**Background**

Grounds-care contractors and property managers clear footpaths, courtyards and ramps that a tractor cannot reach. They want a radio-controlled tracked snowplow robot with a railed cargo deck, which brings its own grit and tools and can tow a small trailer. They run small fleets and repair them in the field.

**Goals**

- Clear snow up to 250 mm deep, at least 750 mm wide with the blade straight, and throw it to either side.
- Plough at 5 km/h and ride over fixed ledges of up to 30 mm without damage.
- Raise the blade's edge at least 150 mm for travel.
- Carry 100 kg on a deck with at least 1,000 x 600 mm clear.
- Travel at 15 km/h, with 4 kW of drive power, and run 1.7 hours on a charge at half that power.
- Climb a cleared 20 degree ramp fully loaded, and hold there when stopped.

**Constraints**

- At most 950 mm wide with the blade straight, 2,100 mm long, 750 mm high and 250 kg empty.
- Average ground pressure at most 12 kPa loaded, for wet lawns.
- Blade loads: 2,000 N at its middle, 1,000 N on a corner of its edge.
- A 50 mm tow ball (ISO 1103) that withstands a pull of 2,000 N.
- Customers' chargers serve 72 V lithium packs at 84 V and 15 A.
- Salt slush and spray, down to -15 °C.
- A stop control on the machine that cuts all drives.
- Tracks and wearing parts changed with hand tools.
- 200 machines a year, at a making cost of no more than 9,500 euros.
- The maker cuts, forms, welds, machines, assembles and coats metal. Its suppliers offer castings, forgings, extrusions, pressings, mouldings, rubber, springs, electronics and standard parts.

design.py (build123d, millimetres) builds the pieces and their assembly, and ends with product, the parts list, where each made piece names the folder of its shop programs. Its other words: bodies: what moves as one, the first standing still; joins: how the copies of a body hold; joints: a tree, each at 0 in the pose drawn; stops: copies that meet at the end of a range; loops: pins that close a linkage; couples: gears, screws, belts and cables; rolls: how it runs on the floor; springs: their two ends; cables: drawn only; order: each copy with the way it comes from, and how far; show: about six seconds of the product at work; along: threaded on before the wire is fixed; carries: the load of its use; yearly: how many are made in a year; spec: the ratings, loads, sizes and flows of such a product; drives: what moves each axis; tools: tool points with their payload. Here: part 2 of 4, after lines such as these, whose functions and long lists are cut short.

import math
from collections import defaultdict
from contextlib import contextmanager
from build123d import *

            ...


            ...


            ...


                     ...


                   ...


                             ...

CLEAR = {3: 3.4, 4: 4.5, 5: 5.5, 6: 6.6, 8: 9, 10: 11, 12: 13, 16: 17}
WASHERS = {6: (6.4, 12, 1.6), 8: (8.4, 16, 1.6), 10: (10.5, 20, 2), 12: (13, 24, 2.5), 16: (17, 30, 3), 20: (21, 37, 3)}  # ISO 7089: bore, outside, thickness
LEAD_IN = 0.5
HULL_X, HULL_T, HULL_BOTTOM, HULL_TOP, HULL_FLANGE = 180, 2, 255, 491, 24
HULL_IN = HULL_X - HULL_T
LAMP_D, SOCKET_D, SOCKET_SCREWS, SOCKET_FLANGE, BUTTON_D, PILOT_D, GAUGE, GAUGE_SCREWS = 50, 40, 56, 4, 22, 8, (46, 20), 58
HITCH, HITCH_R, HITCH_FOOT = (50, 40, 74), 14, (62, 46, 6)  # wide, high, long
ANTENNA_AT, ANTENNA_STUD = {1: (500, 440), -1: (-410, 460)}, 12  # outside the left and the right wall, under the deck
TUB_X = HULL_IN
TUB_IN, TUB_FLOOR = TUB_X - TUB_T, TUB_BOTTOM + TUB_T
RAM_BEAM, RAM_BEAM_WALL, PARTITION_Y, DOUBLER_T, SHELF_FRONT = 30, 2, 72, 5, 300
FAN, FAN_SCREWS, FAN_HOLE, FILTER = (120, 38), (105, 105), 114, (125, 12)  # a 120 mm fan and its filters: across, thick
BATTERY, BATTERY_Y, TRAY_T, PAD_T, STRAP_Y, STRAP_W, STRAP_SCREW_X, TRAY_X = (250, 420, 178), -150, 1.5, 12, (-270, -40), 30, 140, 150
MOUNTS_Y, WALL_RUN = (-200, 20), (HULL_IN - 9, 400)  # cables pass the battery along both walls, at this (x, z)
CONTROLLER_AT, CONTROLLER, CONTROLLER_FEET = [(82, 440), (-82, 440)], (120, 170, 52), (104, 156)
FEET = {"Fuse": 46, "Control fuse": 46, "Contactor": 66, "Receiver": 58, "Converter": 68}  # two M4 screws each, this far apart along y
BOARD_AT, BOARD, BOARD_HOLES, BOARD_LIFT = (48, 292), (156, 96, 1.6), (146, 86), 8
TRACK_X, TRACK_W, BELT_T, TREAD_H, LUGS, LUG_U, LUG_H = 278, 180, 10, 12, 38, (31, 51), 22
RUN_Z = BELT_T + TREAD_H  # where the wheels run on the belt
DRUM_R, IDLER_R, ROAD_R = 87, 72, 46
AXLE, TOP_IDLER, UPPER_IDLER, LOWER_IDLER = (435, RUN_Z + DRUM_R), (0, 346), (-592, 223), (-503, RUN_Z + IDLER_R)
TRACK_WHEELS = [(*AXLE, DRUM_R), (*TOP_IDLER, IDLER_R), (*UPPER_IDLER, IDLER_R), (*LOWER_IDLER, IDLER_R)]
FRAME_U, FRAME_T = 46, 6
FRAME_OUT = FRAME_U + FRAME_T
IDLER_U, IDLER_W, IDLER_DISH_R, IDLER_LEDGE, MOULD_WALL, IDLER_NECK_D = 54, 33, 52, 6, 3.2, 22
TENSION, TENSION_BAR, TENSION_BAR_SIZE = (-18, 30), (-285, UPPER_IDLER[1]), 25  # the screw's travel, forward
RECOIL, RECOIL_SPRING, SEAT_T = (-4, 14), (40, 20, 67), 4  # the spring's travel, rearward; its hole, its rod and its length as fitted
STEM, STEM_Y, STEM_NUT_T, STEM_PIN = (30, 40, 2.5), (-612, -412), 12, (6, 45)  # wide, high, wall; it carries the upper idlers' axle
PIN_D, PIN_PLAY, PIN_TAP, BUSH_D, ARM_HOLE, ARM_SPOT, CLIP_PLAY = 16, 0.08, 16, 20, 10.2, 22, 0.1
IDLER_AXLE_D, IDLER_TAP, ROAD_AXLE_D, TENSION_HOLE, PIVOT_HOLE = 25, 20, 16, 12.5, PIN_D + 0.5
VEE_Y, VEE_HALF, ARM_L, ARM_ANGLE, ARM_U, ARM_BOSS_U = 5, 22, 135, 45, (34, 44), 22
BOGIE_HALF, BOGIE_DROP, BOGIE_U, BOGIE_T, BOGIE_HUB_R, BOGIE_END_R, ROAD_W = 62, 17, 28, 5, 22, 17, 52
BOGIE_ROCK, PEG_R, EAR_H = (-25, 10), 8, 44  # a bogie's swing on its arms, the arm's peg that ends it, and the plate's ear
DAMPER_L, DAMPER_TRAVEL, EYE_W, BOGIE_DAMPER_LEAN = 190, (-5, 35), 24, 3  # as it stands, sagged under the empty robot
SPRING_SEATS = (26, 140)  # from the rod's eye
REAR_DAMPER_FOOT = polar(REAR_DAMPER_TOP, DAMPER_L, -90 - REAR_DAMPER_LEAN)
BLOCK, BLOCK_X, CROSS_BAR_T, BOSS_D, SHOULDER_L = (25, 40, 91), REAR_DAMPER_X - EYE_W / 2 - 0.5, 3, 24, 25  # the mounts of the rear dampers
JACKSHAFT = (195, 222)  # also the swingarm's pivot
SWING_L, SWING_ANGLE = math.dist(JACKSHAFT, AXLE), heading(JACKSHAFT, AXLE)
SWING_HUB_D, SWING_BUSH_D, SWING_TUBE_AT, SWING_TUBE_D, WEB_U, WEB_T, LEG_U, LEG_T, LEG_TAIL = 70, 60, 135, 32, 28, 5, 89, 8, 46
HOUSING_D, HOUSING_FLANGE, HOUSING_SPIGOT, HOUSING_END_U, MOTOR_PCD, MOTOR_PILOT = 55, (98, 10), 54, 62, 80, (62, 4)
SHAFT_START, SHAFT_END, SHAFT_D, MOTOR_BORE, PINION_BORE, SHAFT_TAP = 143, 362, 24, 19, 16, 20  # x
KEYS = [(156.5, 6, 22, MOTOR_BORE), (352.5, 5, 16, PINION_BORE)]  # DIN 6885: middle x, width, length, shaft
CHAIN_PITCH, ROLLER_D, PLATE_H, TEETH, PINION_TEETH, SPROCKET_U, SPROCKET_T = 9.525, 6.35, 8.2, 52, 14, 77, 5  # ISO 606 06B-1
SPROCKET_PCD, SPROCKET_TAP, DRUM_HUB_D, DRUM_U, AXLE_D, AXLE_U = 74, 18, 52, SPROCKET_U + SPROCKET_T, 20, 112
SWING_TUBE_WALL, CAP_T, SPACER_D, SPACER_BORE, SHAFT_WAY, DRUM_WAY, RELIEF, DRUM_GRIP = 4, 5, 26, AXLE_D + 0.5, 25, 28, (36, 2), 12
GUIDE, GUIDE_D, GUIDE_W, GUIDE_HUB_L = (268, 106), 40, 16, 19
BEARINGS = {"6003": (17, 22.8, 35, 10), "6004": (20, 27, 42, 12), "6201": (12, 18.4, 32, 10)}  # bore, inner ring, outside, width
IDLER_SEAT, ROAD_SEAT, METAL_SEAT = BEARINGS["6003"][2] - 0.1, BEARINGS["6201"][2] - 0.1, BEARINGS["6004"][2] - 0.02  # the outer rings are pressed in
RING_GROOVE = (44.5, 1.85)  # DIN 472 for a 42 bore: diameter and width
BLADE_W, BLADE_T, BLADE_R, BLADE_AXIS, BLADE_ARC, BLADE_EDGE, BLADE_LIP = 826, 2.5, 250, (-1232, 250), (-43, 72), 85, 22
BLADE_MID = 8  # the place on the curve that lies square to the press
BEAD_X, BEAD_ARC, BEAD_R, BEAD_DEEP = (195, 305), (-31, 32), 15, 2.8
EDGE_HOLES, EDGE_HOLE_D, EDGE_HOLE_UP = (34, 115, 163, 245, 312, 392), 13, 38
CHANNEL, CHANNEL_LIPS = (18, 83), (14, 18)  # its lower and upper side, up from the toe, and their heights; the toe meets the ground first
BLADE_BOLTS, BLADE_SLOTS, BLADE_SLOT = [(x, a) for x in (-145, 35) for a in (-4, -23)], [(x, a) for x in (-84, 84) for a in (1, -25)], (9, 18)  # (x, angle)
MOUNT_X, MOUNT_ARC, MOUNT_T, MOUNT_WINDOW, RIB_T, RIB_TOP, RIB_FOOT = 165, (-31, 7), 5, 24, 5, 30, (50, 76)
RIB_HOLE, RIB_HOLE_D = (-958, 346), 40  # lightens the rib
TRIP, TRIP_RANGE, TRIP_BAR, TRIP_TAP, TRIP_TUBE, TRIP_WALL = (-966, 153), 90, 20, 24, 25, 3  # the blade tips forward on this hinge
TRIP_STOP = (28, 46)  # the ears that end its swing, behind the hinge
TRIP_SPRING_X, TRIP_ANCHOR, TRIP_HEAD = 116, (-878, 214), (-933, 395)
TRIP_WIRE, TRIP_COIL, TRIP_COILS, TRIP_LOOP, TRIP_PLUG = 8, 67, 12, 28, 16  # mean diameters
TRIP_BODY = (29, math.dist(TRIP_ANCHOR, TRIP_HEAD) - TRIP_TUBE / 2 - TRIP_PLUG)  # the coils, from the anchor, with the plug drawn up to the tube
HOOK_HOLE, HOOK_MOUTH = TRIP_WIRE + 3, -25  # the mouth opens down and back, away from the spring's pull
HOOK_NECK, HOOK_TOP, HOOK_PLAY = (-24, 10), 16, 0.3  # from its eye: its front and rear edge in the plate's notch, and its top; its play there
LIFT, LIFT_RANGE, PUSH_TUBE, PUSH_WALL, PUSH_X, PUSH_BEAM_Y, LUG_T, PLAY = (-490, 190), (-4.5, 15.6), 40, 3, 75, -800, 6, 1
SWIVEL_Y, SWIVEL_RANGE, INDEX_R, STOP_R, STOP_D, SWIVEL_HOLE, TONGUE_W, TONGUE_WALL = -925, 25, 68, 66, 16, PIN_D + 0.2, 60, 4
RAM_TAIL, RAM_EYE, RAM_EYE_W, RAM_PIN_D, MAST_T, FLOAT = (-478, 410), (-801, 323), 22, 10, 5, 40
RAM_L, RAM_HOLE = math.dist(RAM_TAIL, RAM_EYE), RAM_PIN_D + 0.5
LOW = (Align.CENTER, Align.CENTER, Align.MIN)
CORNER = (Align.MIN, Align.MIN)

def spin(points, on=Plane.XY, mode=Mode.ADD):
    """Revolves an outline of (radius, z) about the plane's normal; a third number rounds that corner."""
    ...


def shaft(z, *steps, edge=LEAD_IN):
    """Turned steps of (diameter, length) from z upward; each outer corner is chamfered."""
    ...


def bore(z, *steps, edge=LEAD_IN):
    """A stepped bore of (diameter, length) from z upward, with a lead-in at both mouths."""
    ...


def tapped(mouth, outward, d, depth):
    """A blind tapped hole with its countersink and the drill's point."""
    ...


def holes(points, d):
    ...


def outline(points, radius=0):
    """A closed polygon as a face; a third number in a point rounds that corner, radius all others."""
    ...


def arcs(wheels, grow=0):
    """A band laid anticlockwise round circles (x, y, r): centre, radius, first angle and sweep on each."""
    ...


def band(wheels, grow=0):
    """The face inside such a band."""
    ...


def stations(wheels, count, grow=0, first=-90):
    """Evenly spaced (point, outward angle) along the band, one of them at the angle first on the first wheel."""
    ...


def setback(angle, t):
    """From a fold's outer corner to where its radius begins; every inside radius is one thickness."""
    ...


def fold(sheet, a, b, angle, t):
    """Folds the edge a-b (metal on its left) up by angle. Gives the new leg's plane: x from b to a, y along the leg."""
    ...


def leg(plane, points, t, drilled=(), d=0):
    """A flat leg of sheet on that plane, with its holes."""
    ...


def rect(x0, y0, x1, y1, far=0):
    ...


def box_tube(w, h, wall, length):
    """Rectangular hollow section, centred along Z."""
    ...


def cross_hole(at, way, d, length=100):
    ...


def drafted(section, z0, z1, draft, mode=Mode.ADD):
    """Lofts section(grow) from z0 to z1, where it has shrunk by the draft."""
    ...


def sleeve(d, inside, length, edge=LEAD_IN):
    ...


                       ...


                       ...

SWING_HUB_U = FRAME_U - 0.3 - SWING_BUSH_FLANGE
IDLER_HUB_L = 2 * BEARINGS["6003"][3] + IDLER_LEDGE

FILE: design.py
def make_spring_guide():
    """Seat and rod of the recoil spring, on the tension screw. Its tail slides in the tension bar, which its shoulder meets before the coils close."""
    hole, rod, length = RECOIL_SPRING
    tail = TENSION_BAR_SIZE + RECOIL[1] - RECOIL[0]
    with BuildPart() as part:
        shaft(0, (hole, SEAT_T), (rod - 0.2, length - RECOIL[1]), (PIN_D, tail - CLIP_PLAY), edge=0.3)
        bore(0, (TENSION_HOLE, SEAT_T + length - RECOIL[1] + tail - CLIP_PLAY), edge=0.3)
    return part.part


def make_tension_bar():
    with BuildPart() as part:
        Box(TENSION_BAR_SIZE, TENSION_BAR_SIZE, 2 * FRAME_U)
        cross_hole((0, 0, 0), (1, 0, 0), PIVOT_HOLE)
        for s in (1, -1):
            tapped((0, 0, s * FRAME_U), (0, 0, s), 8, PIN_TAP)
    return part.part


def ribs(count, r0, r1, z0, z1, root):
    """Radial ribs of a moulded wheel, from their root at z0 to their free edge at z1."""
    for k in range(count):
        drafted(lambda g: Rot(0, 0, 360 * k / count) * outline(rect(r0, -root / 2 - g, r1, root / 2 + g)), z0, z1, 0.8)


IDLER_WEB_Z = (IDLER_HUB_L - MOULD_WALL) / 2


def make_idler():
    """Deep-dished wheel, cored out from the back, which is z = 0. The ledge between its two bearings holds it both ways."""
    w, h, seat, d, web, wide, hub = MOULD_WALL, IDLER_W, IDLER_SEAT / 2, tan(1), IDLER_WEB_Z, BEARINGS["6003"][3], IDLER_HUB_L
    with BuildPart() as part:
        ribs(8, seat + 1.5, IDLER_R - 2, h - 1.5, 1, 2.6)
        spin([(0, web + 1), (IDLER_DISH_R + 1.5, web + 1), (IDLER_DISH_R + 1.5, h), (0, h)], mode=Mode.SUBTRACT)
        spin([(seat + LEAD_IN, 0), (seat + w, 0), (seat + w + web * d, web, 1), (IDLER_DISH_R + w - 0.6, web, 4), (IDLER_DISH_R + w, h - w, 1), (IDLER_R - w - h * d, h - w, 1), (IDLER_R - w, 0), (IDLER_R, 0),
              (IDLER_R - h * d, h - 2), (IDLER_R - h * d - 2, h), (IDLER_DISH_R + 1, h), (IDLER_DISH_R, h - 1), (IDLER_DISH_R - 0.6, web + w + 2), (IDLER_DISH_R - 2.6, web + w),
              (seat + w + 0.3, web + w), (seat + w, hub), (seat + LEAD_IN, hub), (seat, hub - LEAD_IN), (seat, hub - wide), (seat - 1.5, hub - wide), (seat - 1.6, hub / 2), (seat - 1.5, wide), (seat, wide), (seat, LEAD_IN)])
    return part.part


def make_road_wheel():
    w, h, d = MOULD_WALL, ROAD_W / 2, tan(1)
    seat, deep = ROAD_SEAT / 2, h - BEARINGS["6201"][3]
    half = [(seat - 1.5, deep), (seat, deep), (seat, h - LEAD_IN), (seat + LEAD_IN, h), (seat + 2.6, h), (seat + 2.6 + h * d, w / 2, 1), (ROAD_R - w - h * d, w / 2, 1), (ROAD_R - w, h), (ROAD_R - h * d - 1, h), (ROAD_R - h * d, h - 1)]
    with BuildPart() as part:
        spin([(seat - 1.7, 0), *half, (ROAD_R, 0), *[(r, -z, *blend) for r, z, *blend in half[::-1]]])
        for s in (1, -1):
            ribs(6, seat + 1.5, ROAD_R - 2, s, s * (h - 10), 2.4)
    return part.part


ROAD_STUD = 19


def make_road_axle():
    inner, end = ROAD_W / 2 - BEARINGS["6201"][3], BOGIE_U - 0.3  # the nuts clamp the bearings' inner rings
    stud, journal = (10, ROAD_STUD), (BEARINGS["6201"][0] + 0.01, end - inner)
    with BuildPart() as part:
        shaft(-end - ROAD_STUD, stud, journal, (ROAD_AXLE_D, 2 * inner), journal, stud, edge=0.3)
    return part.part


BOGIE_STUD = 27


def make_bogie_pin():
    with BuildPart() as part:
        shaft(-ARM_U[0] - BOGIE_STUD, (10, BOGIE_STUD), (PIN_D - PIN_PLAY, 2 * ARM_U[0]), (10, BOGIE_STUD))
    return part.part


BOGIE_AXLES = [(s * BOGIE_HALF, -BOGIE_DROP) for s in (1, -1)]
BOGIE_OUTLINE = [(*BOGIE_AXLES[0], BOGIE_END_R), (0, 0, BOGIE_HUB_R), (*BOGIE_AXLES[1], BOGIE_END_R)]
BOGIE_EDGE = arcs(BOGIE_OUTLINE)[1][2]  # the way that the plate's upper edge faces
PEG_AT = (BOGIE_HUB_R + PEG_R) / cos(BOGIE_EDGE - ARM_ANGLE - BOGIE_ROCK[0])  # along the arm from the bogie's pin


def make_bogie_plate():
    """It rocks until the arm's peg meets its upper edge or its ear."""
    ear = PEG_AT * cos(ARM_ANGLE + BOGIE_ROCK[1]) - PEG_R
    with BuildPart() as part:
        with BuildSketch():
            add(band(BOGIE_OUTLINE))
            add(outline(rect(-ear, 0, ear, EAR_H, 3)))
            holes([(0, -145)], 240)  # arched underside
            holes(BOGIE_AXLES, 10.2)
            holes([(0, 0)], BUSH_D)
        extrude(amount=BOGIE_T)
    return part.part


ARM_T = ARM_U[1] - ARM_U[0]


def bogie_arm_casting(stock):
    """Slotted lever, parted at z = 0; its long boss and the peg that stops the bogie point up, toward the middle of the track."""
    web, pad, peg = ARM_T / 2 - 1, ARM_T / 2 + stock, sum(ARM_U) / 2 - BOGIE_U - 1
    for s in (1, -1):
        drafted(lambda g: band([(0, 0, 20), (ARM_L, 0, 18)], g), 0, s * web, 3)
    top = pad + ARM_U[0] - ARM_BOSS_U
    spin([(0, -pad), (16.5, -pad), (17, 0), (19.4, 0), (19.3, web), (16.8, web, 2), (16.8 - (top - web) * tan(3), top), (0, top)])
    spin([(0, -pad), (14.5, -pad), (15, 0), (14.5, pad), (0, pad)], Plane((ARM_L, 0, 0)))
    for s in (1, -1):
        drafted(lambda g: band([(36, 0, 6.5), (ARM_L - 32, 0, 6)], -g), 0, s * web, 3, Mode.SUBTRACT)
    spin([(0, 0), (PEG_R + 3, 0), (PEG_R + 3 - web * tan(3), web), (PEG_R, web, 1.5), (PEG_R - (peg - web) * tan(3), peg), (0, peg)], Plane((ARM_L - PEG_AT, 0, 0)))


def make_bogie_arm():
    with BuildPart() as part:
        bogie_arm_casting(0)
        cross_hole((0, 0, 0), (0, 0, 1), BUSH_D)
        cross_hole((ARM_L, 0, 0), (0, 0, 1), ARM_HOLE)
        cross_hole((ARM_L, 0, ARM_T / 2), (0, 0, 1), ARM_SPOT, 2 * WASHERS[10][2])  # seats the steel washer under the pin's shoulder
    return part.part


# ======================================================================== swingarm and track drive

def make_swingarm_hub(): return sleeve(SWING_HUB_D, SWING_BUSH_D, 2 * SWING_HUB_U)  # bored for its bushes after the webs are welded on
def make_bearing_spacer(): return sleeve(SPACER_D, SPACER_BORE, 2 * (DRUM_U - BEARINGS["6004"][3]), edge=0.2)


def make_axle_spacer():
    """Its nose bears on the inner ring, and its flange spans the leg's slot."""
    with BuildPart() as part:
        shaft(0, (SPACER_D, 2), (38, LEG_U - DRUM_U - 2), edge=0.2)
        bore(0, (SPACER_BORE, LEG_U - DRUM_U), edge=0.2)
    return part.part


BOSS_L = TRACK_X - LEG_U - LEG_T - BLOCK_X - SHOULDER_L


def make_damper_boss():
    """Tapped for the rear damper's lower screw, and welded to the inner leg."""
    with BuildPart() as part:
        Cylinder(BOSS_D / 2, BOSS_L, align=LOW)
        cross_hole((0, 0, 0), (0, 0, 1), 12)
    return part.part


def make_swingarm_web():
    with BuildPart() as part:
        with BuildSketch():
            add(band([(0, 0, SWING_HUB_D / 2 + 7), (SWING_TUBE_AT, 0, SWING_TUBE_D / 2 + 7)]))
            holes([(0, 0)], SWING_HUB_D + 0.3)
            holes([(SWING_TUBE_AT, 0)], SWING_TUBE_D + 0.3)
        extrude(amount=WEB_T)
    return part.part


def make_swingarm_tube():
    with BuildPart() as part:
        Cylinder(SWING_TUBE_D / 2, 2 * (LEG_U + LEG_T))
        Cylinder(SWING_TUBE_D / 2 - SWING_TUBE_WALL, 2 * (LEG_U + LEG_T), mode=Mode.SUBTRACT)
    return part.part


def make_swingarm_leg():
    """X runs from the pivot to the axle, whose slot is open to the rear. One shape serves both sides of the wheel."""
    guide, foot = (seen_from(JACKSHAFT, SWING_ANGLE, p) for p in (GUIDE, REAR_DAMPER_FOOT))
    tail, slot = SWING_L + LEG_TAIL, AXLE_D / 2 + 0.3
    with BuildPart() as part:
        with BuildSketch():
            add(outline([(SWING_TUBE_AT - 26, 25, 22), (tail, 21, 3), (tail, -21, 3), (SWING_TUBE_AT + 45, -31, 60), (guide[0] + 12, guide[1] - 19, 14), (guide[0] - 19, guide[1] - 12, 14)]))
            with Locations((tail, 0)):
                SlotCenterToCenter(2 * (LEG_TAIL + 8), 2 * slot, mode=Mode.SUBTRACT)
            holes([(SWING_TUBE_AT, 0)], SWING_TUBE_D + 0.3)
            holes([guide, foot], 12.5)
        extrude(amount=LEG_T)
    return part.part


def make_adjuster_cap():
    with BuildPart() as part:
        with BuildSketch():
            RectangleRounded(38, 16, 4)
            holes([(0, 0)], CLEAR[6])
        extrude(amount=CAP_T)
    return part.part


AXLE_GROUND = AXLE_D - 0.02  # it slides through the bearings


def make_rear_axle():
    """M20 x 1.5 at both ends; the adjusting screws draw on its two cross holes."""
    with BuildPart() as part:
        shaft(-AXLE_U, (AXLE_GROUND, 2 * AXLE_U), edge=1)
        for s in (1, -1):
            cross_hole((0, 0, s * (LEG_U + LEG_T / 2)), (1, 0, 0), 6)
    return part.part


def drum_casting(stock):
    """Rim with eight notches a side for the track's lugs, web, hub, and four bosses for the sprocket."""
    d, rim, hub, end = tan(1.2), LUG_U[1] + 1, DRUM_HUB_D / 2 + 2, DRUM_U + stock
    half = [(0, end), (hub, end), (hub + end * d, 6, 5), (DRUM_R - 9, 5, 5), (DRUM_R - 9 + rim * d, rim), (DRUM_R - rim * d, rim)]
    spin([*half, (DRUM_R, 0), *[(r, -z, *blend) for r, z, *blend in half[::-1]]])
    for k in range(8):
        for s in (1, -1):
            drafted(lambda g: Rot(0, 0, 45 * k) * outline(rect(DRUM_R - 16, -14.5 + g, DRUM_R + 2, 14.5 - g)), s * (LUG_U[0] - 3), s * (rim + 1), 3, Mode.SUBTRACT)
    for k in range(4):
        drafted(lambda g: Rot(0, 0, 45 + 90 * k) * band([(hub - 6, 0, 11), (SPROCKET_PCD / 2, 0, 10.5)], g), 0, SPROCKET_U + stock, 1.2)


def make_drive_wheel():
    seat, wide = METAL_SEAT, BEARINGS["6004"][3]
    with BuildPart() as part:
        drum_casting(0)
        for z0, z1 in ((SPROCKET_U, DRUM_U), (-DRUM_U, DRUM_GRIP - DRUM_U)):  # the sprocket's spigot, and a true grip for turning it
            spin([(DRUM_HUB_D / 2, z0), (60, z0), (60, z1), (DRUM_HUB_D / 2, z1)], mode=Mode.SUBTRACT)
        bore(-DRUM_U, (seat, wide), RELIEF, (DRUM_WAY, 2 * (DRUM_U - wide - RELIEF[1])), RELIEF, (seat, wide))
        for k in range(4):
            tapped((*polar((0, 0), SPROCKET_PCD / 2, 45 + 90 * k), SPROCKET_U), (0, 0, 1), 8, SPROCKET_TAP)
    return part.part


def pitch_radius(teeth): return CHAIN_PITCH / 2 / sin(180 / teeth)


def toothed(teeth):
    """Outline of a sprocket with a gap on +X: roller seats, straight flanks and a land on each tooth."""
    r, seat, flank = pitch_radius(teeth), ROLLER_D / 2 + 0.1, 22 + 60 / teeth
    low = polar((r, 0), seat, 90 + flank)
    high = polar(low, 4.4, flank)
    points = [[polar((0, 0), math.hypot(*p), heading((0, 0), p) + 360 * k / teeth) for p in ((high[0], -high[1]), (low[0], -low[1]), (r - seat, 0), low, high)] for k in range(teeth)]
    return Face(Wire([e for p, q in zip(points, points[1:] + points[:1]) for e in (Edge.make_line(*p[:2]), Edge.make_three_point_arc(*p[1:4]), Edge.make_line(*p[3:]), Edge.make_line(p[4], q[0]))]))


def make_wheel_sprocket():
    with BuildPart() as part:
        with BuildSketch():
            add(toothed(TEETH))
            holes([(0, 0)], DRUM_HUB_D + 0.2)
            with PolarLocations(52, 4):
                Circle(14, mode=Mode.SUBTRACT)
            with PolarLocations(SPROCKET_PCD / 2, 4, 45):
                Circle(8.4 / 2, mode=Mode.SUBTRACT)
        extrude(amount=SPROCKET_T)
    return part.part


MOTOR_X = TUB_IN - DOUBLER_T
HOUSING_START, HOUSING_END = MOTOR_X + 0.5, TRACK_X + HOUSING_END_U
SEAL_W, CIRCLIP = 7, (52, 2.15)  # DIN 471 for a 55 shaft: groove's diameter and width
CIRCLIP_X = TRACK_X + FRAME_OUT + 0.2
HOUSING_RING_X = HOUSING_END - SEAL_W - 5  # a circlip holds the outer bearing, and with it the shaft
BEARING_X = (HOUSING_START, HOUSING_RING_X - BEARINGS["6004"][3])


def make_jackshaft_housing():
    """Carries the jackshaft inside and the track frame and swingarm outside."""
    (flange_d, flange), seat, wide, shoulder = HOUSING_FLANGE, METAL_SEAT, BEARINGS["6004"][3], TRACK_X - FRAME_OUT
    with BuildPart() as part:
        shaft(HOUSING_START, (HOUSING_SPIGOT - 0.03, TUB_X - HOUSING_START), (flange_d, flange), (63, shoulder - TUB_X - flange), (HOUSING_D - PIN_PLAY, HOUSING_END - shoulder), edge=1)
        bore(HOUSING_START, (seat, wide), RELIEF, (SHAFT_WAY, BEARING_X[1] - BEARING_X[0] - wide - 2 * RELIEF[1]), RELIEF, (seat, HOUSING_END - BEARING_X[1]))
        spin(rect(0, HOUSING_RING_X, RING_GROOVE[0] / 2, HOUSING_RING_X + RING_GROOVE[1]), mode=Mode.SUBTRACT)
        spin([(CIRCLIP[0] / 2, CIRCLIP_X), (40, CIRCLIP_X), (40, CIRCLIP_X + CIRCLIP[1]), (CIRCLIP[0] / 2, CIRCLIP_X + CIRCLIP[1])], mode=Mode.SUBTRACT)
        for k in range(4):
            cross_hole((*polar((0, 0), MOTOR_PCD / 2, 45 + 90 * k), TUB_X + flange / 2), (0, 0, 1), CLEAR[8], flange)
    return part.part


PINION_X = HOUSING_END + 2


def keyway_floor(w, d): return d / 2 - w / 2 - 0.5


JOURNAL_D, JOURNALS = BEARINGS["6004"][0] + 0.01, [(HOUSING_START - 1, BEARING_X[0] + BEARINGS["6004"][3]), (BEARING_X[1], PINION_X)]


def turned_jackshaft(journal):
    ends = [SHAFT_START, *JOURNALS[0], *JOURNALS[1], SHAFT_END]
    shaft(SHAFT_START, *zip((MOTOR_BORE - 0.02, journal, SHAFT_D, journal, PINION_BORE - 0.02), (b - a for a, b in zip(ends, ends[1:]))))


def make_jackshaft():
    """Z is the robot's x."""
    with BuildPart() as part:
        turned_jackshaft(JOURNAL_D)
        tapped((0, 0, SHAFT_END), (0, 0, 1), 6, SHAFT_TAP)
        for at, w, length, d in KEYS:
            with BuildSketch(Plane((keyway_floor(w, d), 0, at), (0, 0, 1), (1, 0, 0))):
                SlotOverall(length, w)
            extrude(amount=w, mode=Mode.SUBTRACT)
    return part.part


# ======================================================================== blade

def on_blade(a, r=BLADE_R, x=0):
    """A point of the blade's own frame, whose Z points from BLADE_MID on the curve to its axis."""
    return Vector(x, r * sin(a - BLADE_MID), -r * cos(a - BLADE_MID))


def blade_face(a, r=BLADE_R, x=0):
    """The plane that touches the curve there: normal forward, y up the blade."""
    return Plane(on_blade(a, r, x), (1, 0, 0), -on_blade(a, 1))


EDGE_HOLES_AT = [(s * x, EDGE_HOLE_UP - BLADE_EDGE) for x in EDGE_HOLES for s in (1, -1)]


def beads(grow):
    """The round pressed beads: a U about the middle of the blade and two uprights in it, whose upper ends run out."""
    (low, high), corner, run_out = BEAD_ARC, 20, 45
    def section(at, way, forward): return Face(Wire.make_circle(BEAD_R + grow, Plane(at, forward, way)))
    def upright(x, start, r):
        foot, top = blade_face(start, r, x), blade_face(high, r, x)
        return [Solid.revolve(section(foot.origin, foot.y_dir, foot.z_dir), high - start, Axis.X),
                Solid.revolve(section(top.origin, top.y_dir, top.z_dir), 34, Axis(top.origin + top.z_dir * run_out, (1, 0, 0)))]
    r = BLADE_R - BEAD_R + BEAD_DEEP
    flat, inner = blade_face(low, r), BEAD_X[1] - corner
    found = [Solid.extrude(section(flat.from_local_coords((-inner, -corner, 0)), flat.x_dir, flat.z_dir), (2 * inner, 0, 0))]
    for s in (1, -1):
        found += [Solid.revolve(section(flat.from_local_coords((s * inner, -corner, 0)), flat.x_dir, flat.z_dir), 90, Axis(flat.from_local_coords((s * inner, 0, 0)), flat.z_dir * s))]
        found += upright(s * BEAD_X[1], low, r) + upright(s * BEAD_X[0], low - math.degrees(corner / r), r)
    return found


def before_blade(grow, half, longer=0):
    """All that lies ahead of the blade's front face (grow = 0) or of its back (grow = the thickness), beads included."""
    (low, high), r, curl = BLADE_ARC, BLADE_R + grow, 12
    toe = blade_face(low, r).from_local_coords((0, -BLADE_EDGE - longer, 0))
    bend = [on_blade(high, BLADE_R - curl) + on_blade(a, curl + grow) for a in (high, (high + 90) / 2, 90)]  # the top lip turns level
    lip = bend[2] + blade_face(90).y_dir * (BLADE_LIP + longer)
    with BuildPart() as room:
        with BuildSketch(Plane.YZ):
            with BuildLine():
                ThreePointArc([(p.Y, p.Z) for p in (on_blade(low, r), on_blade(BLADE_MID, r), bend[0])])
                ThreePointArc([(p.Y, p.Z) for p in bend])
                Polyline([(p.Y, p.Z) for p in (bend[2], lip, lip - on_blade(90, 6 + longer), toe - on_blade(low, 6 + longer), toe, on_blade(low, r))])
            make_face()
        extrude(amount=half, both=True)
        add(beads(grow))
    return room.part


def slot_corners(x, a):
    """Of a slot as the press pierces it, along the blade's Z."""
    w, length = BLADE_SLOT
    return corners((x, on_blade(a, BLADE_R + BLADE_T / 2).Y), (w, length * cos(a - BLADE_MID)))


def make_blade():
    with BuildPart() as part:
        add(before_blade(BLADE_T, BLADE_W / 2))
        add(before_blade(0, BLADE_W / 2 + 5, 3), mode=Mode.SUBTRACT)
        with BuildSketch(blade_face(BLADE_ARC[0])):
            with Locations(EDGE_HOLES_AT):
                Circle(EDGE_HOLE_D / 2)
        with BuildSketch([blade_face(a, x=x) for x, a in BLADE_BOLTS]):
            Circle(CLEAR[10] / 2)
        extrude(amount=2 * BLADE_T, both=True, mode=Mode.SUBTRACT)
        for x, a in BLADE_SLOTS:
            extrude(outline(slot_corners(x, a), BLADE_SLOT[0] / 2 - 0.5), BLADE_R + 10, (0, 0, -1), mode=Mode.SUBTRACT)
    return part.part


def make_edge_channel():
    """Stiffens the lower edge from behind; the origin lies on the row of holes."""
    t, half = BLADE_T, BLADE_W / 2
    sides = [up - EDGE_HOLE_UP - s * setback(90, t) for s, up in zip((-1, 1), CHANNEL)]
    with BuildPart() as part:
        leg(Plane.XY, rect(-half, sides[0], half, sides[1]), t, [(x, 0) for x, _ in EDGE_HOLES_AT], EDGE_HOLE_D)
        for s, y, lip in zip((-1, 1), sides, CHANNEL_LIPS):
            leg(fold(Plane.XY, (s * half, y), (-s * half, y), 90, t), rect(0, 0, BLADE_W, lip - 2 * t, 3), t)
    return part.part


MOUNT_R = BLADE_R + BLADE_T
MOUNT_HOLES = [(x, a, CLEAR[10]) for x, a in BLADE_BOLTS] + [(x, a, MOUNT_WINDOW) for x, a in BLADE_SLOTS if x > 0]  # the left slots stay open


def make_blade_mount():
    """Rolled to the blade's back, in the blade's frame."""
    with BuildPart() as part:
        with BuildSketch(Plane(on_blade(MOUNT_ARC[0], MOUNT_R, -MOUNT_X), (1, 0, 0), blade_face(MOUNT_ARC[0]).y_dir)):
            Rectangle(2 * MOUNT_X, MOUNT_T, align=CORNER)
        revolve(axis=Axis.X, revolution_arc=MOUNT_ARC[1] - MOUNT_ARC[0])
        for x, a, d in MOUNT_HOLES:
            cross_hole(on_blade(a, MOUNT_R, x), on_blade(a, 1), d, 30)
    return part.part


def behind_edge(up, deep):
    """(y, z) of a point so far up from the toe, and so far behind the blade's face."""
    return polar(polar(BLADE_AXIS, BLADE_R + deep, BLADE_ARC[0]), up - BLADE_EDGE, BLADE_ARC[0] + 90)


def on_tail(back, up):
    """(y, z) of the rib's point that lies so far behind and above the hinge once the blade has tripped."""
    return polar(polar(TRIP, back, -TRIP_RANGE), up, 90 - TRIP_RANGE)


TRIP_LEAN = heading(TRIP_ANCHOR, TRIP_HEAD)

def make_blade_rib():
    """Backs the blade from the edge channel upward, and hangs it on the trip hinge."""
    (low, high), web, over, ear, head = RIB_FOOT, 2 * BLADE_T, BLADE_T + CHANNEL_LIPS[1] + 2.5, TRIP_BAR / 2, TRIP_TUBE / 2 + 4
    foot = [behind_edge(CHANNEL[1] + 3, over), (*behind_edge(high, over), 3), behind_edge(high, web), behind_edge(low, web), (*behind_edge(low, 26), 10), (*behind_edge(high - 4, 46), 30)]
    back = TRIP[0] + BUSH_D + 4
    tail = [on_tail(TRIP_STOP[1], ear), on_tail(BUSH_D, ear), (back, TRIP[1] - ear, 20), (back, LIFT[1], 60)]
    top = [(*polar(polar(TRIP_HEAD, up * head, TRIP_LEAN), side * head, TRIP_LEAN - 90), 6) for up, side in ((-1, 1), (1, 1), (1, -1))]
    with BuildPart() as part:
        with BuildSketch():
            add(outline([*foot, *tail, *top, polar(BLADE_AXIS, MOUNT_R, RIB_TOP), polar(BLADE_AXIS, MOUNT_R - 1, MOUNT_ARC[0])]))
            holes([BLADE_AXIS], 2 * MOUNT_R)
            holes([TRIP], BUSH_D + 0.4)
            holes([RIB_HOLE], RIB_HOLE_D)
        extrude(amount=RIB_T)
    return part.part


def make_spring_tube():
    """Ties the ribs together, and carries the bolts that draw the trip springs."""
    with BuildPart() as part:
        box_tube(TRIP_TUBE, TRIP_TUBE, TRIP_WALL, 2 * MOUNT_X)
        for s in (1, -1):
            cross_hole((0, 0, s * TRIP_SPRING_X), (1, 0, 0), CLEAR[10])
    return part.part


# ======================================================================== push frame, swivel and trip hinge

JAW, PUSH_BEAM_L = PUSH_TUBE / 2 + PLAY, 2 * PUSH_X + PUSH_TUBE + 16
PUSH_ARM_Y = (PUSH_BEAM_Y + PUSH_TUBE / 2, LIFT[0] + 22)
TONGUE_Y = (SWIVEL_Y - 24, PUSH_BEAM_Y - PUSH_TUBE / 2)
TRIP_BAR_X = MOUNT_X - PLAY / 2

STOP_ANGLE = SWIVEL_RANGE + math.degrees(math.asin((TONGUE_W + STOP_D) / 2 / STOP_R))  # a post meets the tongue at each end of the range
POSTS_AT = [*(polar((0, 0), STOP_R, 90 + s * STOP_ANGLE) for s in (1, -1)), (-50, -27), (50, -27)]
SECTOR = [(*polar((0, 0), INDEX_R + out, 90 - a), blend) for out, a, blend in ((16, 72, 12), (18, 48, 40), (22, 16, 60))]


def index_plate(*half):
    """A sector behind the pin, which is the origin; half: its corners on the left, from the front to the rear."""
    with BuildPart() as part:
        with BuildSketch():
            add(outline(both_halves(list(half))))
            holes([(0, 0), *(polar((0, 0), INDEX_R, 90 + k * SWIVEL_RANGE) for k in (-1, 0, 1))], SWIVEL_HOLE)
            holes(POSTS_AT, STOP_D + 0.3)
        extrude(amount=LUG_T)
    return part.part


def make_upper_index_plate():
    """The trip springs draw the mount against its front edge."""
    under_axis = BLADE_AXIS[1] - (LIFT[1] + JAW + LUG_T)
    return index_plate((62, BLADE_AXIS[0] + math.sqrt((MOUNT_R + MOUNT_T) ** 2 - under_axis ** 2) - SWIVEL_Y, 6), *SECTOR)


def make_lower_index_plate():
    """Lies on the trip bar, and carries the spring hooks in two notches; the ribs' tails meet its two ears."""
    hinge, inside, outside = TRIP[0] - SWIVEL_Y, TRIP_BAR_X - 2, MOUNT_X + RIB_T + 2
    near, far = (hinge + back for back in TRIP_STOP)
    rear, end = SECTOR[1][1], TRIP_ANCHOR[0] + HOOK_NECK[0] - HOOK_PLAY - SWIVEL_Y
    notch = [(TRIP_SPRING_X + s * (LUG_T + HOOK_PLAY) / 2, y) for s, y in ((1, rear), (1, end), (-1, end), (-1, rear))]
    return index_plate((inside, hinge), (inside, near), (outside, near), (outside, far, 4), (TRIP_SPRING_X + 10, rear, 10), *notch, SECTOR[1][:2], SECTOR[2])


def make_stop_post():
    with BuildPart() as part:
        Cylinder(STOP_D / 2, 2 * (JAW + LUG_T))
    return part.part


def make_trip_bar():
    with BuildPart() as part:
        Box(TRIP_BAR, TRIP_BAR, 2 * TRIP_BAR_X)
        for s in (1, -1):
            tapped((0, 0, s * TRIP_BAR_X), (0, 0, s), 12, TRIP_TAP)
    return part.part


def make_trip_bush(): return sleeve(BUSH_D, TENSION_HOLE, RIB_T + PLAY, edge=0.3)


def make_spring_hook():
    """Stands in a notch of the lower index plate, and its tail stiffens that from below, as far as the trip bar; the origin is the middle of its eye."""
    (front, rear), foot, bar = HOOK_NECK, LIFT[1] - JAW - TRIP_ANCHOR[1], TRIP[0] + TRIP_BAR / 2 - TRIP_ANCHOR[0]
    under = foot - LUG_T
    tail = [(front, under), (bar, under), (bar, under - TRIP_BAR + 4), (rear, under - TRIP_BAR - 8, 20)]
    with BuildPart() as part:
        with BuildSketch():
            add(outline([*tail, (rear, HOOK_TOP, 8), (-HOOK_TOP, HOOK_TOP, 10), (front, foot + 5)]))
            holes([(0, 0)], HOOK_HOLE)
            with Locations(polar((0, 0), 10, HOOK_MOUTH)):
                Rectangle(20, HOOK_HOLE - 0.5, HOOK_MOUTH, mode=Mode.SUBTRACT)
        extrude(amount=LUG_T)
    return part.part


def push_tube(ends, drilled=(), d=0, w=PUSH_TUBE, wall=PUSH_WALL):
    """Hollow section between two y; drilled: the y of each hole through it."""
    with BuildPart() as part:
        box_tube(w, PUSH_TUBE, wall, ends[1] - ends[0])
        for y in drilled:
            cross_hole((0, 0, y - sum(ends) / 2), (0, 1, 0), d)
    return part.part


def make_push_arm(): return push_tube(PUSH_ARM_Y, [LIFT[0]], PIVOT_HOLE)
def make_push_beam(): return push_tube((0, PUSH_BEAM_L))
def make_tongue(): return push_tube(TONGUE_Y, [SWIVEL_Y, SWIVEL_Y + INDEX_R], PIN_D, TONGUE_W, TONGUE_WALL)


def make_mast():
    """The origin is the actuator's pin. The pin pulls on the rear end of a slot, so the ground can lift the blade by itself."""
    foot, beam, way = LIFT[1] + PUSH_TUBE / 2 - RAM_EYE[1], PUSH_BEAM_Y - RAM_EYE[0], heading(RAM_TAIL, RAM_EYE)
    def by_slot(ahead, below): return polar(polar((0, 0), ahead, way), below, way + 90)
    with BuildPart() as part:
        with BuildSketch():
            add(outline([(beam - 28, foot), (beam + 15, foot), (*by_slot(-17, -15), 13), (*by_slot(FLOAT + 14, -15), 13), (*by_slot(FLOAT + 14, 15), 13), (beam - 28, -42, 20)]))
            with Locations(by_slot(FLOAT / 2, 0)):
                SlotOverall(FLOAT + RAM_PIN_D, RAM_HOLE, way, mode=Mode.SUBTRACT)
        extrude(amount=MAST_T)
    return part.part


CLIPS = {12: (23, 1.3), 8: (16, 1)}  # DIN 6799, by groove: outside, thickness
END_PLAY = 0.8  # of a pin over welded and coated lugs
PIVOT_GRIP, RAM_GRIP = 2 * (JAW + LUG_T) + END_PLAY, RAM_EYE_W + 2 * (PLAY + MAST_T) + END_PLAY


def clevis_pin(d, grip, groove):
    with BuildPart() as part:
        shaft(-4, (d + 8, 4), (d - PIN_PLAY, grip + 6))
        spin([(groove / 2, grip), (d, grip), (d, grip + CLIPS[groove][1] + CLIP_PLAY), (groove / 2, grip + CLIPS[groove][1] + CLIP_PLAY)], mode=Mode.SUBTRACT)
    return part.part


def make_pivot_pin(): return clevis_pin(PIN_D, PIVOT_GRIP, 12)
def make_ram_pin(): return clevis_pin(RAM_PIN_D, RAM_GRIP, 8)


# ======================================================================== bought: running gear

def length_after(pivot, moving, fixed, turn):
    """Of a strut between a fixed point and one that has turned about the pivot."""
    return math.dist(fixed, polar(pivot, math.dist(pivot, moving), heading(pivot, moving) + turn))


def arm_range(pivot, foot, top):
    """How far an arm turns until its damper is open, and until it is shut."""
    a, b = math.dist(pivot, foot), math.dist(pivot, top)
    return [round(heading(pivot, top) - heading(pivot, foot) - math.degrees(math.acos((a * a + b * b - (DAMPER_L - shut) ** 2) / (2 * a * b))), 2) for shut in DAMPER_TRAVEL]


TRACK_PLACES = stations(TRACK_WHEELS, LUGS, 4)


def make_track():
    """Rubber belt with a zigzag tread bar outside and two drive lugs inside at each pitch; X is the robot's y, Y its z."""
    half = TRACK_W / 2
    wave = [(-half, 4), (-34, 4), (-27, 13), (-15, 13), (-8, 4), (8, 4), (15, 13), (27, 13), (34, 4), (half, 4), (half, -4), (13, -4), (6, -13), (-6, -13), (-13, -4), (-half, -4)]
    with BuildPart() as pitch:
        extrude(Plane.ZY * outline(wave), -(BELT_T + TREAD_H), (-1, 0, 0))
        extrude(Plane.ZX * outline([(1 - half, BELT_T - 3), (half - 1, BELT_T - 3), (half - 1, BELT_T + 2), (50, RUN_Z), (-50, RUN_Z), (1 - half, BELT_T + 2)]), 20, both=True, mode=Mode.INTERSECT)
        for u in (LUG_U[0], -LUG_U[1]):
            extrude(Pos(0, 0, u) * outline([(1, -13), (1, 13), (-LUG_H, 2.5), (-LUG_H, -2.5)]), LUG_U[1] - LUG_U[0], (0, 0, 1))
    with BuildPart() as part:
        extrude(band(TRACK_WHEELS, BELT_T), half, both=True)
        extrude(band(TRACK_WHEELS), half, both=True, mode=Mode.SUBTRACT)
        add([Pos(*polar(at, -4, a)) * Rot(0, 0, a) * solid for at, a in TRACK_PLACES for solid in pitch.solids()])
    return part.part


CHAIN_WHEELS = [(*AXLE, pitch_radius(TEETH)), (*JACKSHAFT, pitch_radius(PINION_TEETH)), (*GUIDE, (GUIDE_D + PLATE_H) / 2 + 0.2)]
LINKS = 92
CHAIN_PINS = [at for at, _ in stations(CHAIN_WHEELS, LINKS, first=0)]
PINION_TURN = heading(JACKSHAFT, min(CHAIN_PINS, key=lambda p: p[0]))


def make_chain():
    """Inner and outer links with straight-sided plates, and a roller at each pin."""
    x, y = CHAIN_PITCH / 2 + 3.9, PLATE_H / 2
    plate = outline([(x, 1.8), (x - 2.3, y), (2.3 - x, y), (-x, 1.8), (-x, -1.8), (2.3 - x, -y), (x - 2.3, -y), (x, -1.8)])
    links = [Pos(*polar(a, math.dist(a, b) / 2, heading(a, b))) * Rot(0, 0, heading(a, b)) for a, b in zip(CHAIN_PINS, CHAIN_PINS[1:] + CHAIN_PINS[:1])]
    with BuildPart() as part:
        for k, z in ((0, 2.9), (1, 4.2)):
            extrude([Pos(0, 0, level) * link * plate for link in links[k::2] for level in (z, -z - 1.3)], 1.3, (0, 0, 1))
        with Locations(CHAIN_PINS):
            Cylinder(ROLLER_D / 2, 5.8)
    return part.part


def keyed_bore(d, w, length, z=0):
    bore(z, (d, length - z))
    Box(keyway_floor(w, d) + w + 0.2, w, length, align=(Align.MIN, Align.CENTER, Align.MIN), mode=Mode.SUBTRACT)


PINION_L = SHAFT_END - PINION_X + 1


def make_pinion():
    with BuildPart() as part:
        Cylinder(15, PINION_L, align=LOW)
        extrude(Pos(0, 0, TRACK_X + SPROCKET_U - PINION_X) * toothed(PINION_TEETH), SPROCKET_T, (0, 0, 1))
        keyed_bore(PINION_BORE, KEYS[1][1], PINION_L)
    return part.part


def parallel_key(w, length):
    with BuildPart() as part:
        with BuildSketch():
            SlotOverall(length, w)
        extrude(amount=w)
    return part.part


MOTOR_D, MOTOR_L, GEARBOX_L, GEARBOX_RATIO, BRAKE_L, MOTOR_TAP = 136, 136, 40, 3, 28, 16  # the gap between the two lets either come off its pilot
MOTOR_PLUGS = {"phases": 101, "sensors": 75}  # from the face
CARRIER_BORE_L = MOTOR_X - SHAFT_START + 3


def make_motor():
    """Gearbox and finned case with its stator; Z points from the flange into the tub, the terminal box lies toward -X. Its pilot ring centres it on the jackshaft housing."""
    (pilot_d, pilot), finned = MOTOR_PILOT, MOTOR_L - GEARBOX_L - 24
    with BuildPart() as part:
        shaft(-pilot, (pilot_d, pilot), (104, GEARBOX_L), (MOTOR_D - 4, 12), (MOTOR_D - 18, finned), (MOTOR_D - 4, 12), edge=1)
        with Locations((0, 0, GEARBOX_L + 12)), PolarLocations(MOTOR_D / 2 - 6, 24):
            Box(12, 3, finned, align=LOW)
        with Locations((-MOTOR_D / 2 - 8, 0, sum(MOTOR_PLUGS.values()) / 2)):
            Box(40, 48, 56)
        bore(-pilot, (HOUSING_SPIGOT, pilot), (32.2, 22), (72, MOTOR_L - 38), (25.2, 16))
        with PolarLocations(MOTOR_PCD / 2, 4, 45):
            Cylinder(4, MOTOR_TAP, align=LOW, mode=Mode.SUBTRACT)
    return part.part


def make_motor_carrier():
    """The planets' carrier is the hollow output; it floats, and so centres itself on the jackshaft."""
    with BuildPart() as part:
        shaft(1, (32, 21.3), (70, GEARBOX_L - 23))
        keyed_bore(MOTOR_BORE, KEYS[0][1], CARRIER_BORE_L, 1)
        bore(CARRIER_BORE_L, (20.4, GEARBOX_L - CARRIER_BORE_L))
    return part.part


def make_motor_rotor():
    """With its sun wheel; teeth and planets aren't drawn"""
    with BuildPart() as part:
        shaft(CARRIER_BORE_L + 1, (20, GEARBOX_L - CARRIER_BORE_L - 1), (70.6, MOTOR_L - GEARBOX_L - 16.3), (25, BRAKE_L + 10))
    return part.part


def make_motor_brake():
    with BuildPart() as part:
        shaft(MOTOR_L, (104, 8), (92, BRAKE_L - 8), edge=1.5)
        bore(MOTOR_L, (25.2, BRAKE_L - 4))
    return part.part


def eye(z, d, bore_d, w):
    with Locations(Plane((0, 0, z), z_dir=(1, 0, 0)).location):
        Cylinder(d / 2, w)
        Cylinder(bore_d / 2, w + 40, mode=Mode.SUBTRACT)


PISTON_Z, PISTON_H = 92, 12  # from the rod's eye


def make_damper():
    """Cylinder, its eye and the notched ring that sets the spring."""
    low, high = PISTON_Z + DAMPER_TRAVEL[0], PISTON_Z + PISTON_H + DAMPER_TRAVEL[1]
    with BuildPart() as part:
        shaft(low - 8, (28, SPRING_SEATS[1] - low + 8), (42, 7), (28, DAMPER_L - SPRING_SEATS[1] - 31), (16, 15))
        spin([(0, low - 8), (5.05, low - 8), (5.05, low), (11, low), (11, high), (0, high)], mode=Mode.SUBTRACT)
        with Locations((0, 0, SPRING_SEATS[1] + 3.5)), PolarLocations(21, 8):
            Box(4, 4, 8, mode=Mode.SUBTRACT)
        eye(DAMPER_L, 27, PIN_D + 0.05, EYE_W)
    return part.part


def make_damper_rod():
    with BuildPart() as part:
        shaft(9, (16, SPRING_SEATS[0] - 13), (42, 4), (27, 4), (10, PISTON_Z - SPRING_SEATS[0] - 4), (21.9, PISTON_H))
        eye(0, 27, PIN_D + 0.05, EYE_W)
    return part.part


def coil(wire_d, mean_d, turns, low, high):
    """A compression spring between two seats."""
    with BuildPart() as part:
        with BuildLine() as path:
            Helix((high - low - wire_d) / turns, high - low - wire_d, mean_d / 2, (0, 0, low + wire_d / 2))
        with BuildSketch(Plane(path.line @ 0, z_dir=path.line % 0)):
            Circle(wire_d / 2)
        sweep(is_frenet=True)
    return part.part


def make_damper_spring(): return coil(5, 35, 9, *SPRING_SEATS)


def make_recoil_spring():
    """A die spring; its flat wire is drawn round"""
    hole, rod, length = RECOIL_SPRING
    return coil(6, (hole + rod) / 2, 7, 0, length)


def make_trip_spring():
    """Z runs from the middle of the hook's eye, through which its loop passes along X."""
    r, big, (low, high) = TRIP_LOOP / 2, TRIP_COIL / 2, TRIP_BODY
    middle, top = r + (HOOK_HOLE - TRIP_WIRE) / 2 - 0.35, high - TRIP_WIRE / 2 + 0.3
    with BuildPart() as part:
        with BuildLine() as path:
            loop = ThreePointArc([(x, 0, z) for x, z in (polar((0, middle), r, a) for a in (120, 240, 360))])
            turns = Helix((top - low) / TRIP_COILS, top - low, big, (0, 0, low), mode=Mode.PRIVATE).rotate(Axis.Z, 90)
            Spline(loop @ 1, turns @ 0, tangents=(loop % 1, turns % 0))
            add(turns)
        with BuildSketch(Plane(loop @ 0, z_dir=loop % 0)):
            Circle(TRIP_WIRE / 2)
        sweep(path=path.wire())
    return part.part


def make_trip_spring_plug():
    """Screwed into the spring's last coils, which are drawn as part of it"""
    return ring(10, (TRIP_COIL + TRIP_WIRE, TRIP_PLUG), z=TRIP_BODY[1])


RAM_IN, RAM_OUT = (round(length_after(LIFT, RAM_EYE, RAM_TAIL, -a) - RAM_L, 2) for a in LIFT_RANGE[::-1])
RAM_TUBE, RAM_NUT, RAM_MOTOR_UP = (62, 255), (150, 175), 39  # from the tail pin


def make_actuator():
    """Tail eye, gearbox and ribbed tube; Z runs to the rod's eye, Y is up."""
    with BuildPart() as part:
        with BuildSketch(Plane.XY.offset(RAM_TUBE[0] - 38)):
            with Locations((0, RAM_MOTOR_UP / 2)):
                SlotCenterToCenter(RAM_MOTOR_UP, 44, rotation=90)
        extrude(amount=38)
        with BuildSketch(Plane.XY.offset(RAM_TUBE[0])):
            RectangleRounded(38, 36, 7)
            with GridLocations(38, 8, 2, 3):
                Circle(1.6, mode=Mode.SUBTRACT)
            with GridLocations(9, 36, 3, 2):
                Circle(1.6, mode=Mode.SUBTRACT)
        extrude(amount=RAM_TUBE[1] - RAM_TUBE[0])
        spin([(0, RAM_NUT[0] + RAM_IN), (14, RAM_NUT[0] + RAM_IN), (14, RAM_NUT[1] + RAM_OUT), (10.05, RAM_NUT[1] + RAM_OUT), (10.05, RAM_TUBE[1]), (0, RAM_TUBE[1])], mode=Mode.SUBTRACT)
        Box(RAM_EYE_W - 2, 20, RAM_TUBE[0] - 38, align=LOW)
        eye(0, 22, RAM_PIN_D + 0.05, RAM_EYE_W)
    return part.part


def make_actuator_motor():
    with BuildPart() as part:
        with BuildSketch(Plane.XY.offset(RAM_TUBE[0])):
            with Locations((0, RAM_MOTOR_UP)):
                Circle(21)
        extrude(amount=72)
        fillet(part.edges().sort_by(Axis.Z)[-1], 3)
    return part.part


def make_actuator_rod():
    with BuildPart() as part:
        shaft(RAM_NUT[0], (27.8, RAM_NUT[1] - RAM_NUT[0]), (20, RAM_L - RAM_NUT[1] - 4))
        eye(RAM_L, 22, RAM_PIN_D + 0.05, RAM_EYE_W)
    return part.part


def make_chain_roller(): return ring(18.1, (GUIDE_D, GUIDE_W), z=(GUIDE_HUB_L - GUIDE_W) / 2)
def make_chain_roller_hub(): return ring(12, (18, GUIDE_HUB_L))


LOCK_L, BALL_SHANK = 62, HITCH[1] + 30


def make_lock_pin():
    """Ball-lock pin with its button; the two balls under the lower plate aren't drawn"""
    with BuildPart() as part:
        shaft(-LOCK_L, (PIN_D - 0.05, LOCK_L), (23, 3), (18, 10), (23, 5), (10, 3), edge=1)
    return part.part


def make_tow_ball():
    with BuildPart() as part:
        shaft(-BALL_SHANK, (20, BALL_SHANK), (46, 7), (28, 20), edge=1)
        with Locations((0, 0, 43)):
            Sphere(25)
        with Locations((0, 0, 66)):
            Cylinder(20, 5, align=LOW, mode=Mode.SUBTRACT)
    return part.part


# ======================================================================== bought: electrics

BATTERY_POLES = {"plus": -70, "minus": 70, "charge": 0}  # x; all stand at the rear end of its top
POLE_Y, POLE_H = BATTERY[1] / 2 - 26, 10
CONTROLLER_POLES = {"plus": (-38, -52), "minus": (38, -52), "phases": (0, -62), "sensors": (-24, -15), "signal": (24, -15)}
UNIT_POLES = {"Fuse": [(-26, 0), (26, 0)], "Control fuse": [(12, 0), (-12, 0)], "Contactor": [(-15, -8), (15, -8), (0, 14)], "Receiver": [(0, 0), (0, 14), (0, -14)], "Converter": [(-36, -14), (36, 14), (-36, 14), (0, 14)]}
UNIT_SIZE = {"Fuse": (76, 32, 26), "Control fuse": (46, 24, 22), "Contactor": (54, 52, 58), "Receiver": (28, 44, 16), "Converter": (96, 54, 32)}
FOOT_T = 3


def poles(points, z, d=14):
    with Locations([(*p, z) for p in points]):
        Cylinder(d / 2, POLE_H, align=LOW)


def make_battery():
    with BuildPart() as part:
        Box(*BATTERY, align=LOW)
        fillet(part.edges().filter_by(Axis.Y), 4)
        poles([(x, POLE_Y) for x in BATTERY_POLES.values()], BATTERY[2], 22)
    return part.part


def make_controller():
    w, length, h = CONTROLLER
    with BuildPart() as part:
        leg(Plane.XY, rect(-w / 2, -length / 2, w / 2, length / 2), FOOT_T, corners((0, 0), CONTROLLER_FEET), CLEAR[5])
        Box(w - 4, length - 30, h - 14, align=LOW)
        with Locations((0, 36, h - 14)), GridLocations(10, 1, 12, 1):
            Box(3, 68, 14, align=LOW)
        poles(CONTROLLER_POLES.values(), h - 14)
    return part.part


def panel_unit(name):
    w, length, h = UNIT_SIZE[name]
    with BuildPart() as part:
        with BuildSketch():
            SlotCenterToCenter(FEET[name], 14, rotation=90)
            holes([(0, s * FEET[name] / 2) for s in (1, -1)], CLEAR[4])
        extrude(amount=FOOT_T)
        with BuildSketch():
            RectangleRounded(w, length, 12 if name == "Contactor" else 4)
        extrude(amount=h)
        poles(UNIT_POLES[name], h, 8 if name == "Receiver" else 12)
    return part.part


ISOLATOR_DEPTH, ISOLATOR_POLE_Z = 36, 15


def make_isolator():
    """Its neck and key stand through the bulkhead, in reach through the nose's window."""
    with BuildPart() as part:
        shaft(-ISOLATOR_DEPTH, (56, ISOLATOR_DEPTH), (BUTTON_D, 14), (12, 8), edge=1.5)
        with Locations((0, 0, 20)):
            Box(6, 20, 22, align=LOW)
        poles([(0, s * ISOLATOR_POLE_Z) for s in (1, -1)], -ISOLATOR_DEPTH - POLE_H)
    return part.part


FITTING_DEPTH = {"Lamp": 26, "Charging socket": 32, "Button": 30, "Pilot light": 16, "Gauge": 20}


def make_lamp():
    with BuildPart() as part:
        shaft(-FITTING_DEPTH["Lamp"], (LAMP_D, FITTING_DEPTH["Lamp"]), (62, 5), edge=1.5)
        bore(-3, (42, 8))
    return part.part


def make_lamp_lens():
    with BuildPart() as part:
        spin([(0, -3), (20.4, -3), (21, -2), (21, 3), (17, 4), (13, 1), (11, 3.5), (0, 5)])
    return part.part


def make_charging_socket():
    with BuildPart() as part:
        shaft(-FITTING_DEPTH["Charging socket"], (SOCKET_D, FITTING_DEPTH["Charging socket"]), (52, SOCKET_FLANGE), (46, 9), edge=1.2)
        with BuildSketch():
            SlotCenterToCenter(SOCKET_SCREWS, 12)
        extrude(amount=SOCKET_FLANGE)
        with BuildSketch():
            with Locations((0, -3)):
                SlotOverall(58, 22, rotation=90)  # tab of its cap
        extrude(amount=8)
        with Locations(Plane((0, 23, 8), z_dir=(1, 0, 0)).location):
            Cylinder(3.5, 30)  # the cap's hinge
        for s in (1, -1):
            cross_hole((s * SOCKET_SCREWS / 2, 0, 0), (0, 0, 1), CLEAR[4], 2 * SOCKET_FLANGE)
    return part.part


def push_fitting(d, depth):
    with BuildPart() as part:
        spin([(0, -depth), (d / 2, -depth), (d / 2, 0), (d / 2 + 2, 0), (d / 2 + 0.5, 2), (0.4 * d, 2), (0.4 * d, 1.2), (0.36 * d, 1.2), (0.36 * d, 2.4), (0, 2.4)])
    return part.part


def make_gauge():
    with BuildPart() as part:
        with Locations((0, 0, -FITTING_DEPTH["Gauge"])):
            Box(*GAUGE, FITTING_DEPTH["Gauge"] + 0.5, align=LOW)
        leg(Plane.XY.offset(-HULL_T - 6), rect(-GAUGE_SCREWS / 2 - 4, -13, GAUGE_SCREWS / 2 + 4, 13), 6, [(s * GAUGE_SCREWS / 2, 0) for s in (1, -1)], 3)
    return part.part


def make_antenna():
    with BuildPart() as part:
        spin([(0, -10), (ANTENNA_STUD / 2, -10), (ANTENNA_STUD / 2, 0), (18, 0), (16, 22, 10), (0, 22)])
    return part.part


def make_fan():
    """Frame, hub and struts; its blades aren't drawn"""
    size, thick = FAN
    with BuildPart() as part:
        with BuildSketch():
            RectangleRounded(size, size, 7)
            holes([(0, 0)], FAN_HOLE)
            holes(corners((0, 0), FAN_SCREWS), CLEAR[4])
            Circle(24)
        extrude(amount=thick)
        for turn in (0, 90):
            Box(size - 2, 5, 4, (0, 0, turn), LOW)
    return part.part


def make_vent_filter():
    """Louvres that shed water, sloping down along -Y; the mat behind them isn't drawn"""
    size, thick = FILTER
    with BuildPart() as part:
        with BuildSketch():
            RectangleRounded(size, size, 5)
            Rectangle(FAN_SCREWS[0] - 12, size - 14, mode=Mode.SUBTRACT)
            holes(corners((0, 0), FAN_SCREWS), 4)
        extrude(amount=thick)
        with Locations((0, 0, thick / 2)), GridLocations(1, 10, 1, 10):
            Box(FAN_SCREWS[0] - 10, 1.5, 13, (45, 0, 0))
    return part.part


def make_cable_mount():
    """A bonded foot with a tie round two cables, which run along Y."""
    with BuildPart() as part:
        Box(28, 28, 3, align=LOW)
        with BuildSketch(Plane.XZ):
            with Locations((0, HULL_IN - WALL_RUN[0])):
                SlotOverall(24, 13)
                SlotOverall(21, 10, mode=Mode.SUBTRACT)
        extrude(amount=2.4, both=True)
    return part.part


def make_gland():
    with BuildPart() as part:
        shaft(-8, (16, 8), (15.2, 5.5), (21.2, 15), (18, 4.5))
        extrude(hexagon(19), 3.5)
        bore(-8, (10, 33))
    return part.part


# ======================================================================== bought: standard parts

FLATS = {4: 7, 6: 10, 8: 13, 10: 16, 12: 18, 16: 24, 20: 30}
NUT_M12 = 10.8
HEADS = {"ISO4762": {3: (5.5, 3, 2.5), 4: (7, 4, 3), 5: (8.5, 5, 4), 6: (10, 6, 5), 8: (13, 8, 6), 10: (16, 10, 8)},  # across, high, key
         "ISO7380": {3: (5.7, 1.65, 2), 4: (7.6, 2.2, 2.5), 6: (10.5, 3.3, 4), 8: (14, 4.4, 5), 10: (17.5, 5.5, 6)}}


def hexagon(flats): return outline([polar((0, 0), flats / 2 / cos(30), 60 * k) for k in range(6)])


def screw(kind, d, length):
    with BuildPart() as part:
        spin([(0, -length), (0.44 * d, -length), (d / 2, 0.06 * d - length), (d / 2, 0), (0, 0)])
        if kind == "ISO4017":
            extrude(hexagon(FLATS[d]), {6: 4, 8: 5.3, 10: 6.4, 12: 7.5, 16: 10}[d])
        else:
            across, high, key = HEADS[kind][d]
            crown = [(across / 2, 0.9 * high), (0.45 * across, high)] if kind == "ISO4762" else [(across / 2, 0.15 * high), (0.44 * across, 0.45 * high), (0.34 * across, 0.78 * high), (0.62 * key, high)]
            spin([(0, 0), (across / 2, 0), *crown, (0, high)])
            extrude(Pos(0, 0, 0.45 * high) * hexagon(key), high, mode=Mode.SUBTRACT)
    return part.part


def make_shoulder_screw():
    """ISO 7379, 16 mm shoulder and M12; the shoulder's end is z = 0."""
    with BuildPart() as part:
        shaft(-18, (12, 18), (PIN_D - 0.03, SHOULDER_L), (24, 11))
        extrude(Pos(0, 0, SHOULDER_L + 5) * hexagon(8), 6, mode=Mode.SUBTRACT)
    return part.part


def nut(d, high, collar=0, flats=None):
    flats = flats or FLATS[d]
    with BuildPart() as part:
        extrude(hexagon(flats), high)
        if collar:
            spin([(0, high), (0.47 * flats, high), (0.4 * flats, high + collar), (0, high + collar)])
        Cylinder(d / 2, high + collar, align=LOW, mode=Mode.SUBTRACT)
    return part.part


def ring(inside, *steps, z=0):
    """A washer, bearing ring, seal or round nut: steps of (outside diameter, height)."""
    with BuildPart() as part:
        for d, high in steps:
            spin([(inside / 2, z), (d / 2, z), (d / 2, z + high), (inside / 2, z + high)])
            z += high
    return part.part


def washer(d): return ring(WASHERS[d][0], WASHERS[d][1:])


def stud(d, length):
    with BuildPart() as part:
        shaft(-length, (d, length))
    return part.part


def make_stem_pin():
    d, length = STEM_PIN
    return ring(d - 2.4, (d + 0.08, length), z=-length / 2)


def open_ring(groove, outside, t):
    with BuildPart() as part:
        with BuildSketch():
            Circle(outside / 2)
            Circle(groove / 2, mode=Mode.SUBTRACT)
            Rectangle(outside, min(0.8 * groove, 10), align=(Align.MIN, Align.CENTER), mode=Mode.SUBTRACT)
        extrude(amount=t)
    return part.part


def make_circlip_42():
    with BuildPart() as part:
        with BuildSketch():
            Circle(RING_GROOVE[0] / 2)
            Circle(18.2, mode=Mode.SUBTRACT)
            Rectangle(RING_GROOVE[0], 9, align=(Align.MIN, Align.CENTER), mode=Mode.SUBTRACT)
        extrude(amount=1.75)
    return part.part


def bearing_ring(size, which):
    inside, middle, outside, wide = BEARINGS[size]
    return ring(inside, (middle, wide)) if which == "inner" else ring(middle + 0.1, (outside, wide))


def make_board_spacer():
    with BuildPart() as part:
        extrude(hexagon(5.5), BOARD_LIFT)
        spin([(0, -4), (1.5, -4), (1.5, 0), (0, 0)])
        spin([(0, 2), (1.5, 2), (1.5, BOARD_LIFT), (0, BOARD_LIFT)], mode=Mode.SUBTRACT)
    return part.part


# ======================================================================== where each copy goes, in the order of assembly

# Steel screws and nuts without a nylon insert are set with medium thread locker; all ball bearings are sealed on both sides (2RS).

LEFT, REAR, UP = Vector(1, 0, 0), Vector(0, 1, 0), Vector(0, 0, 1)
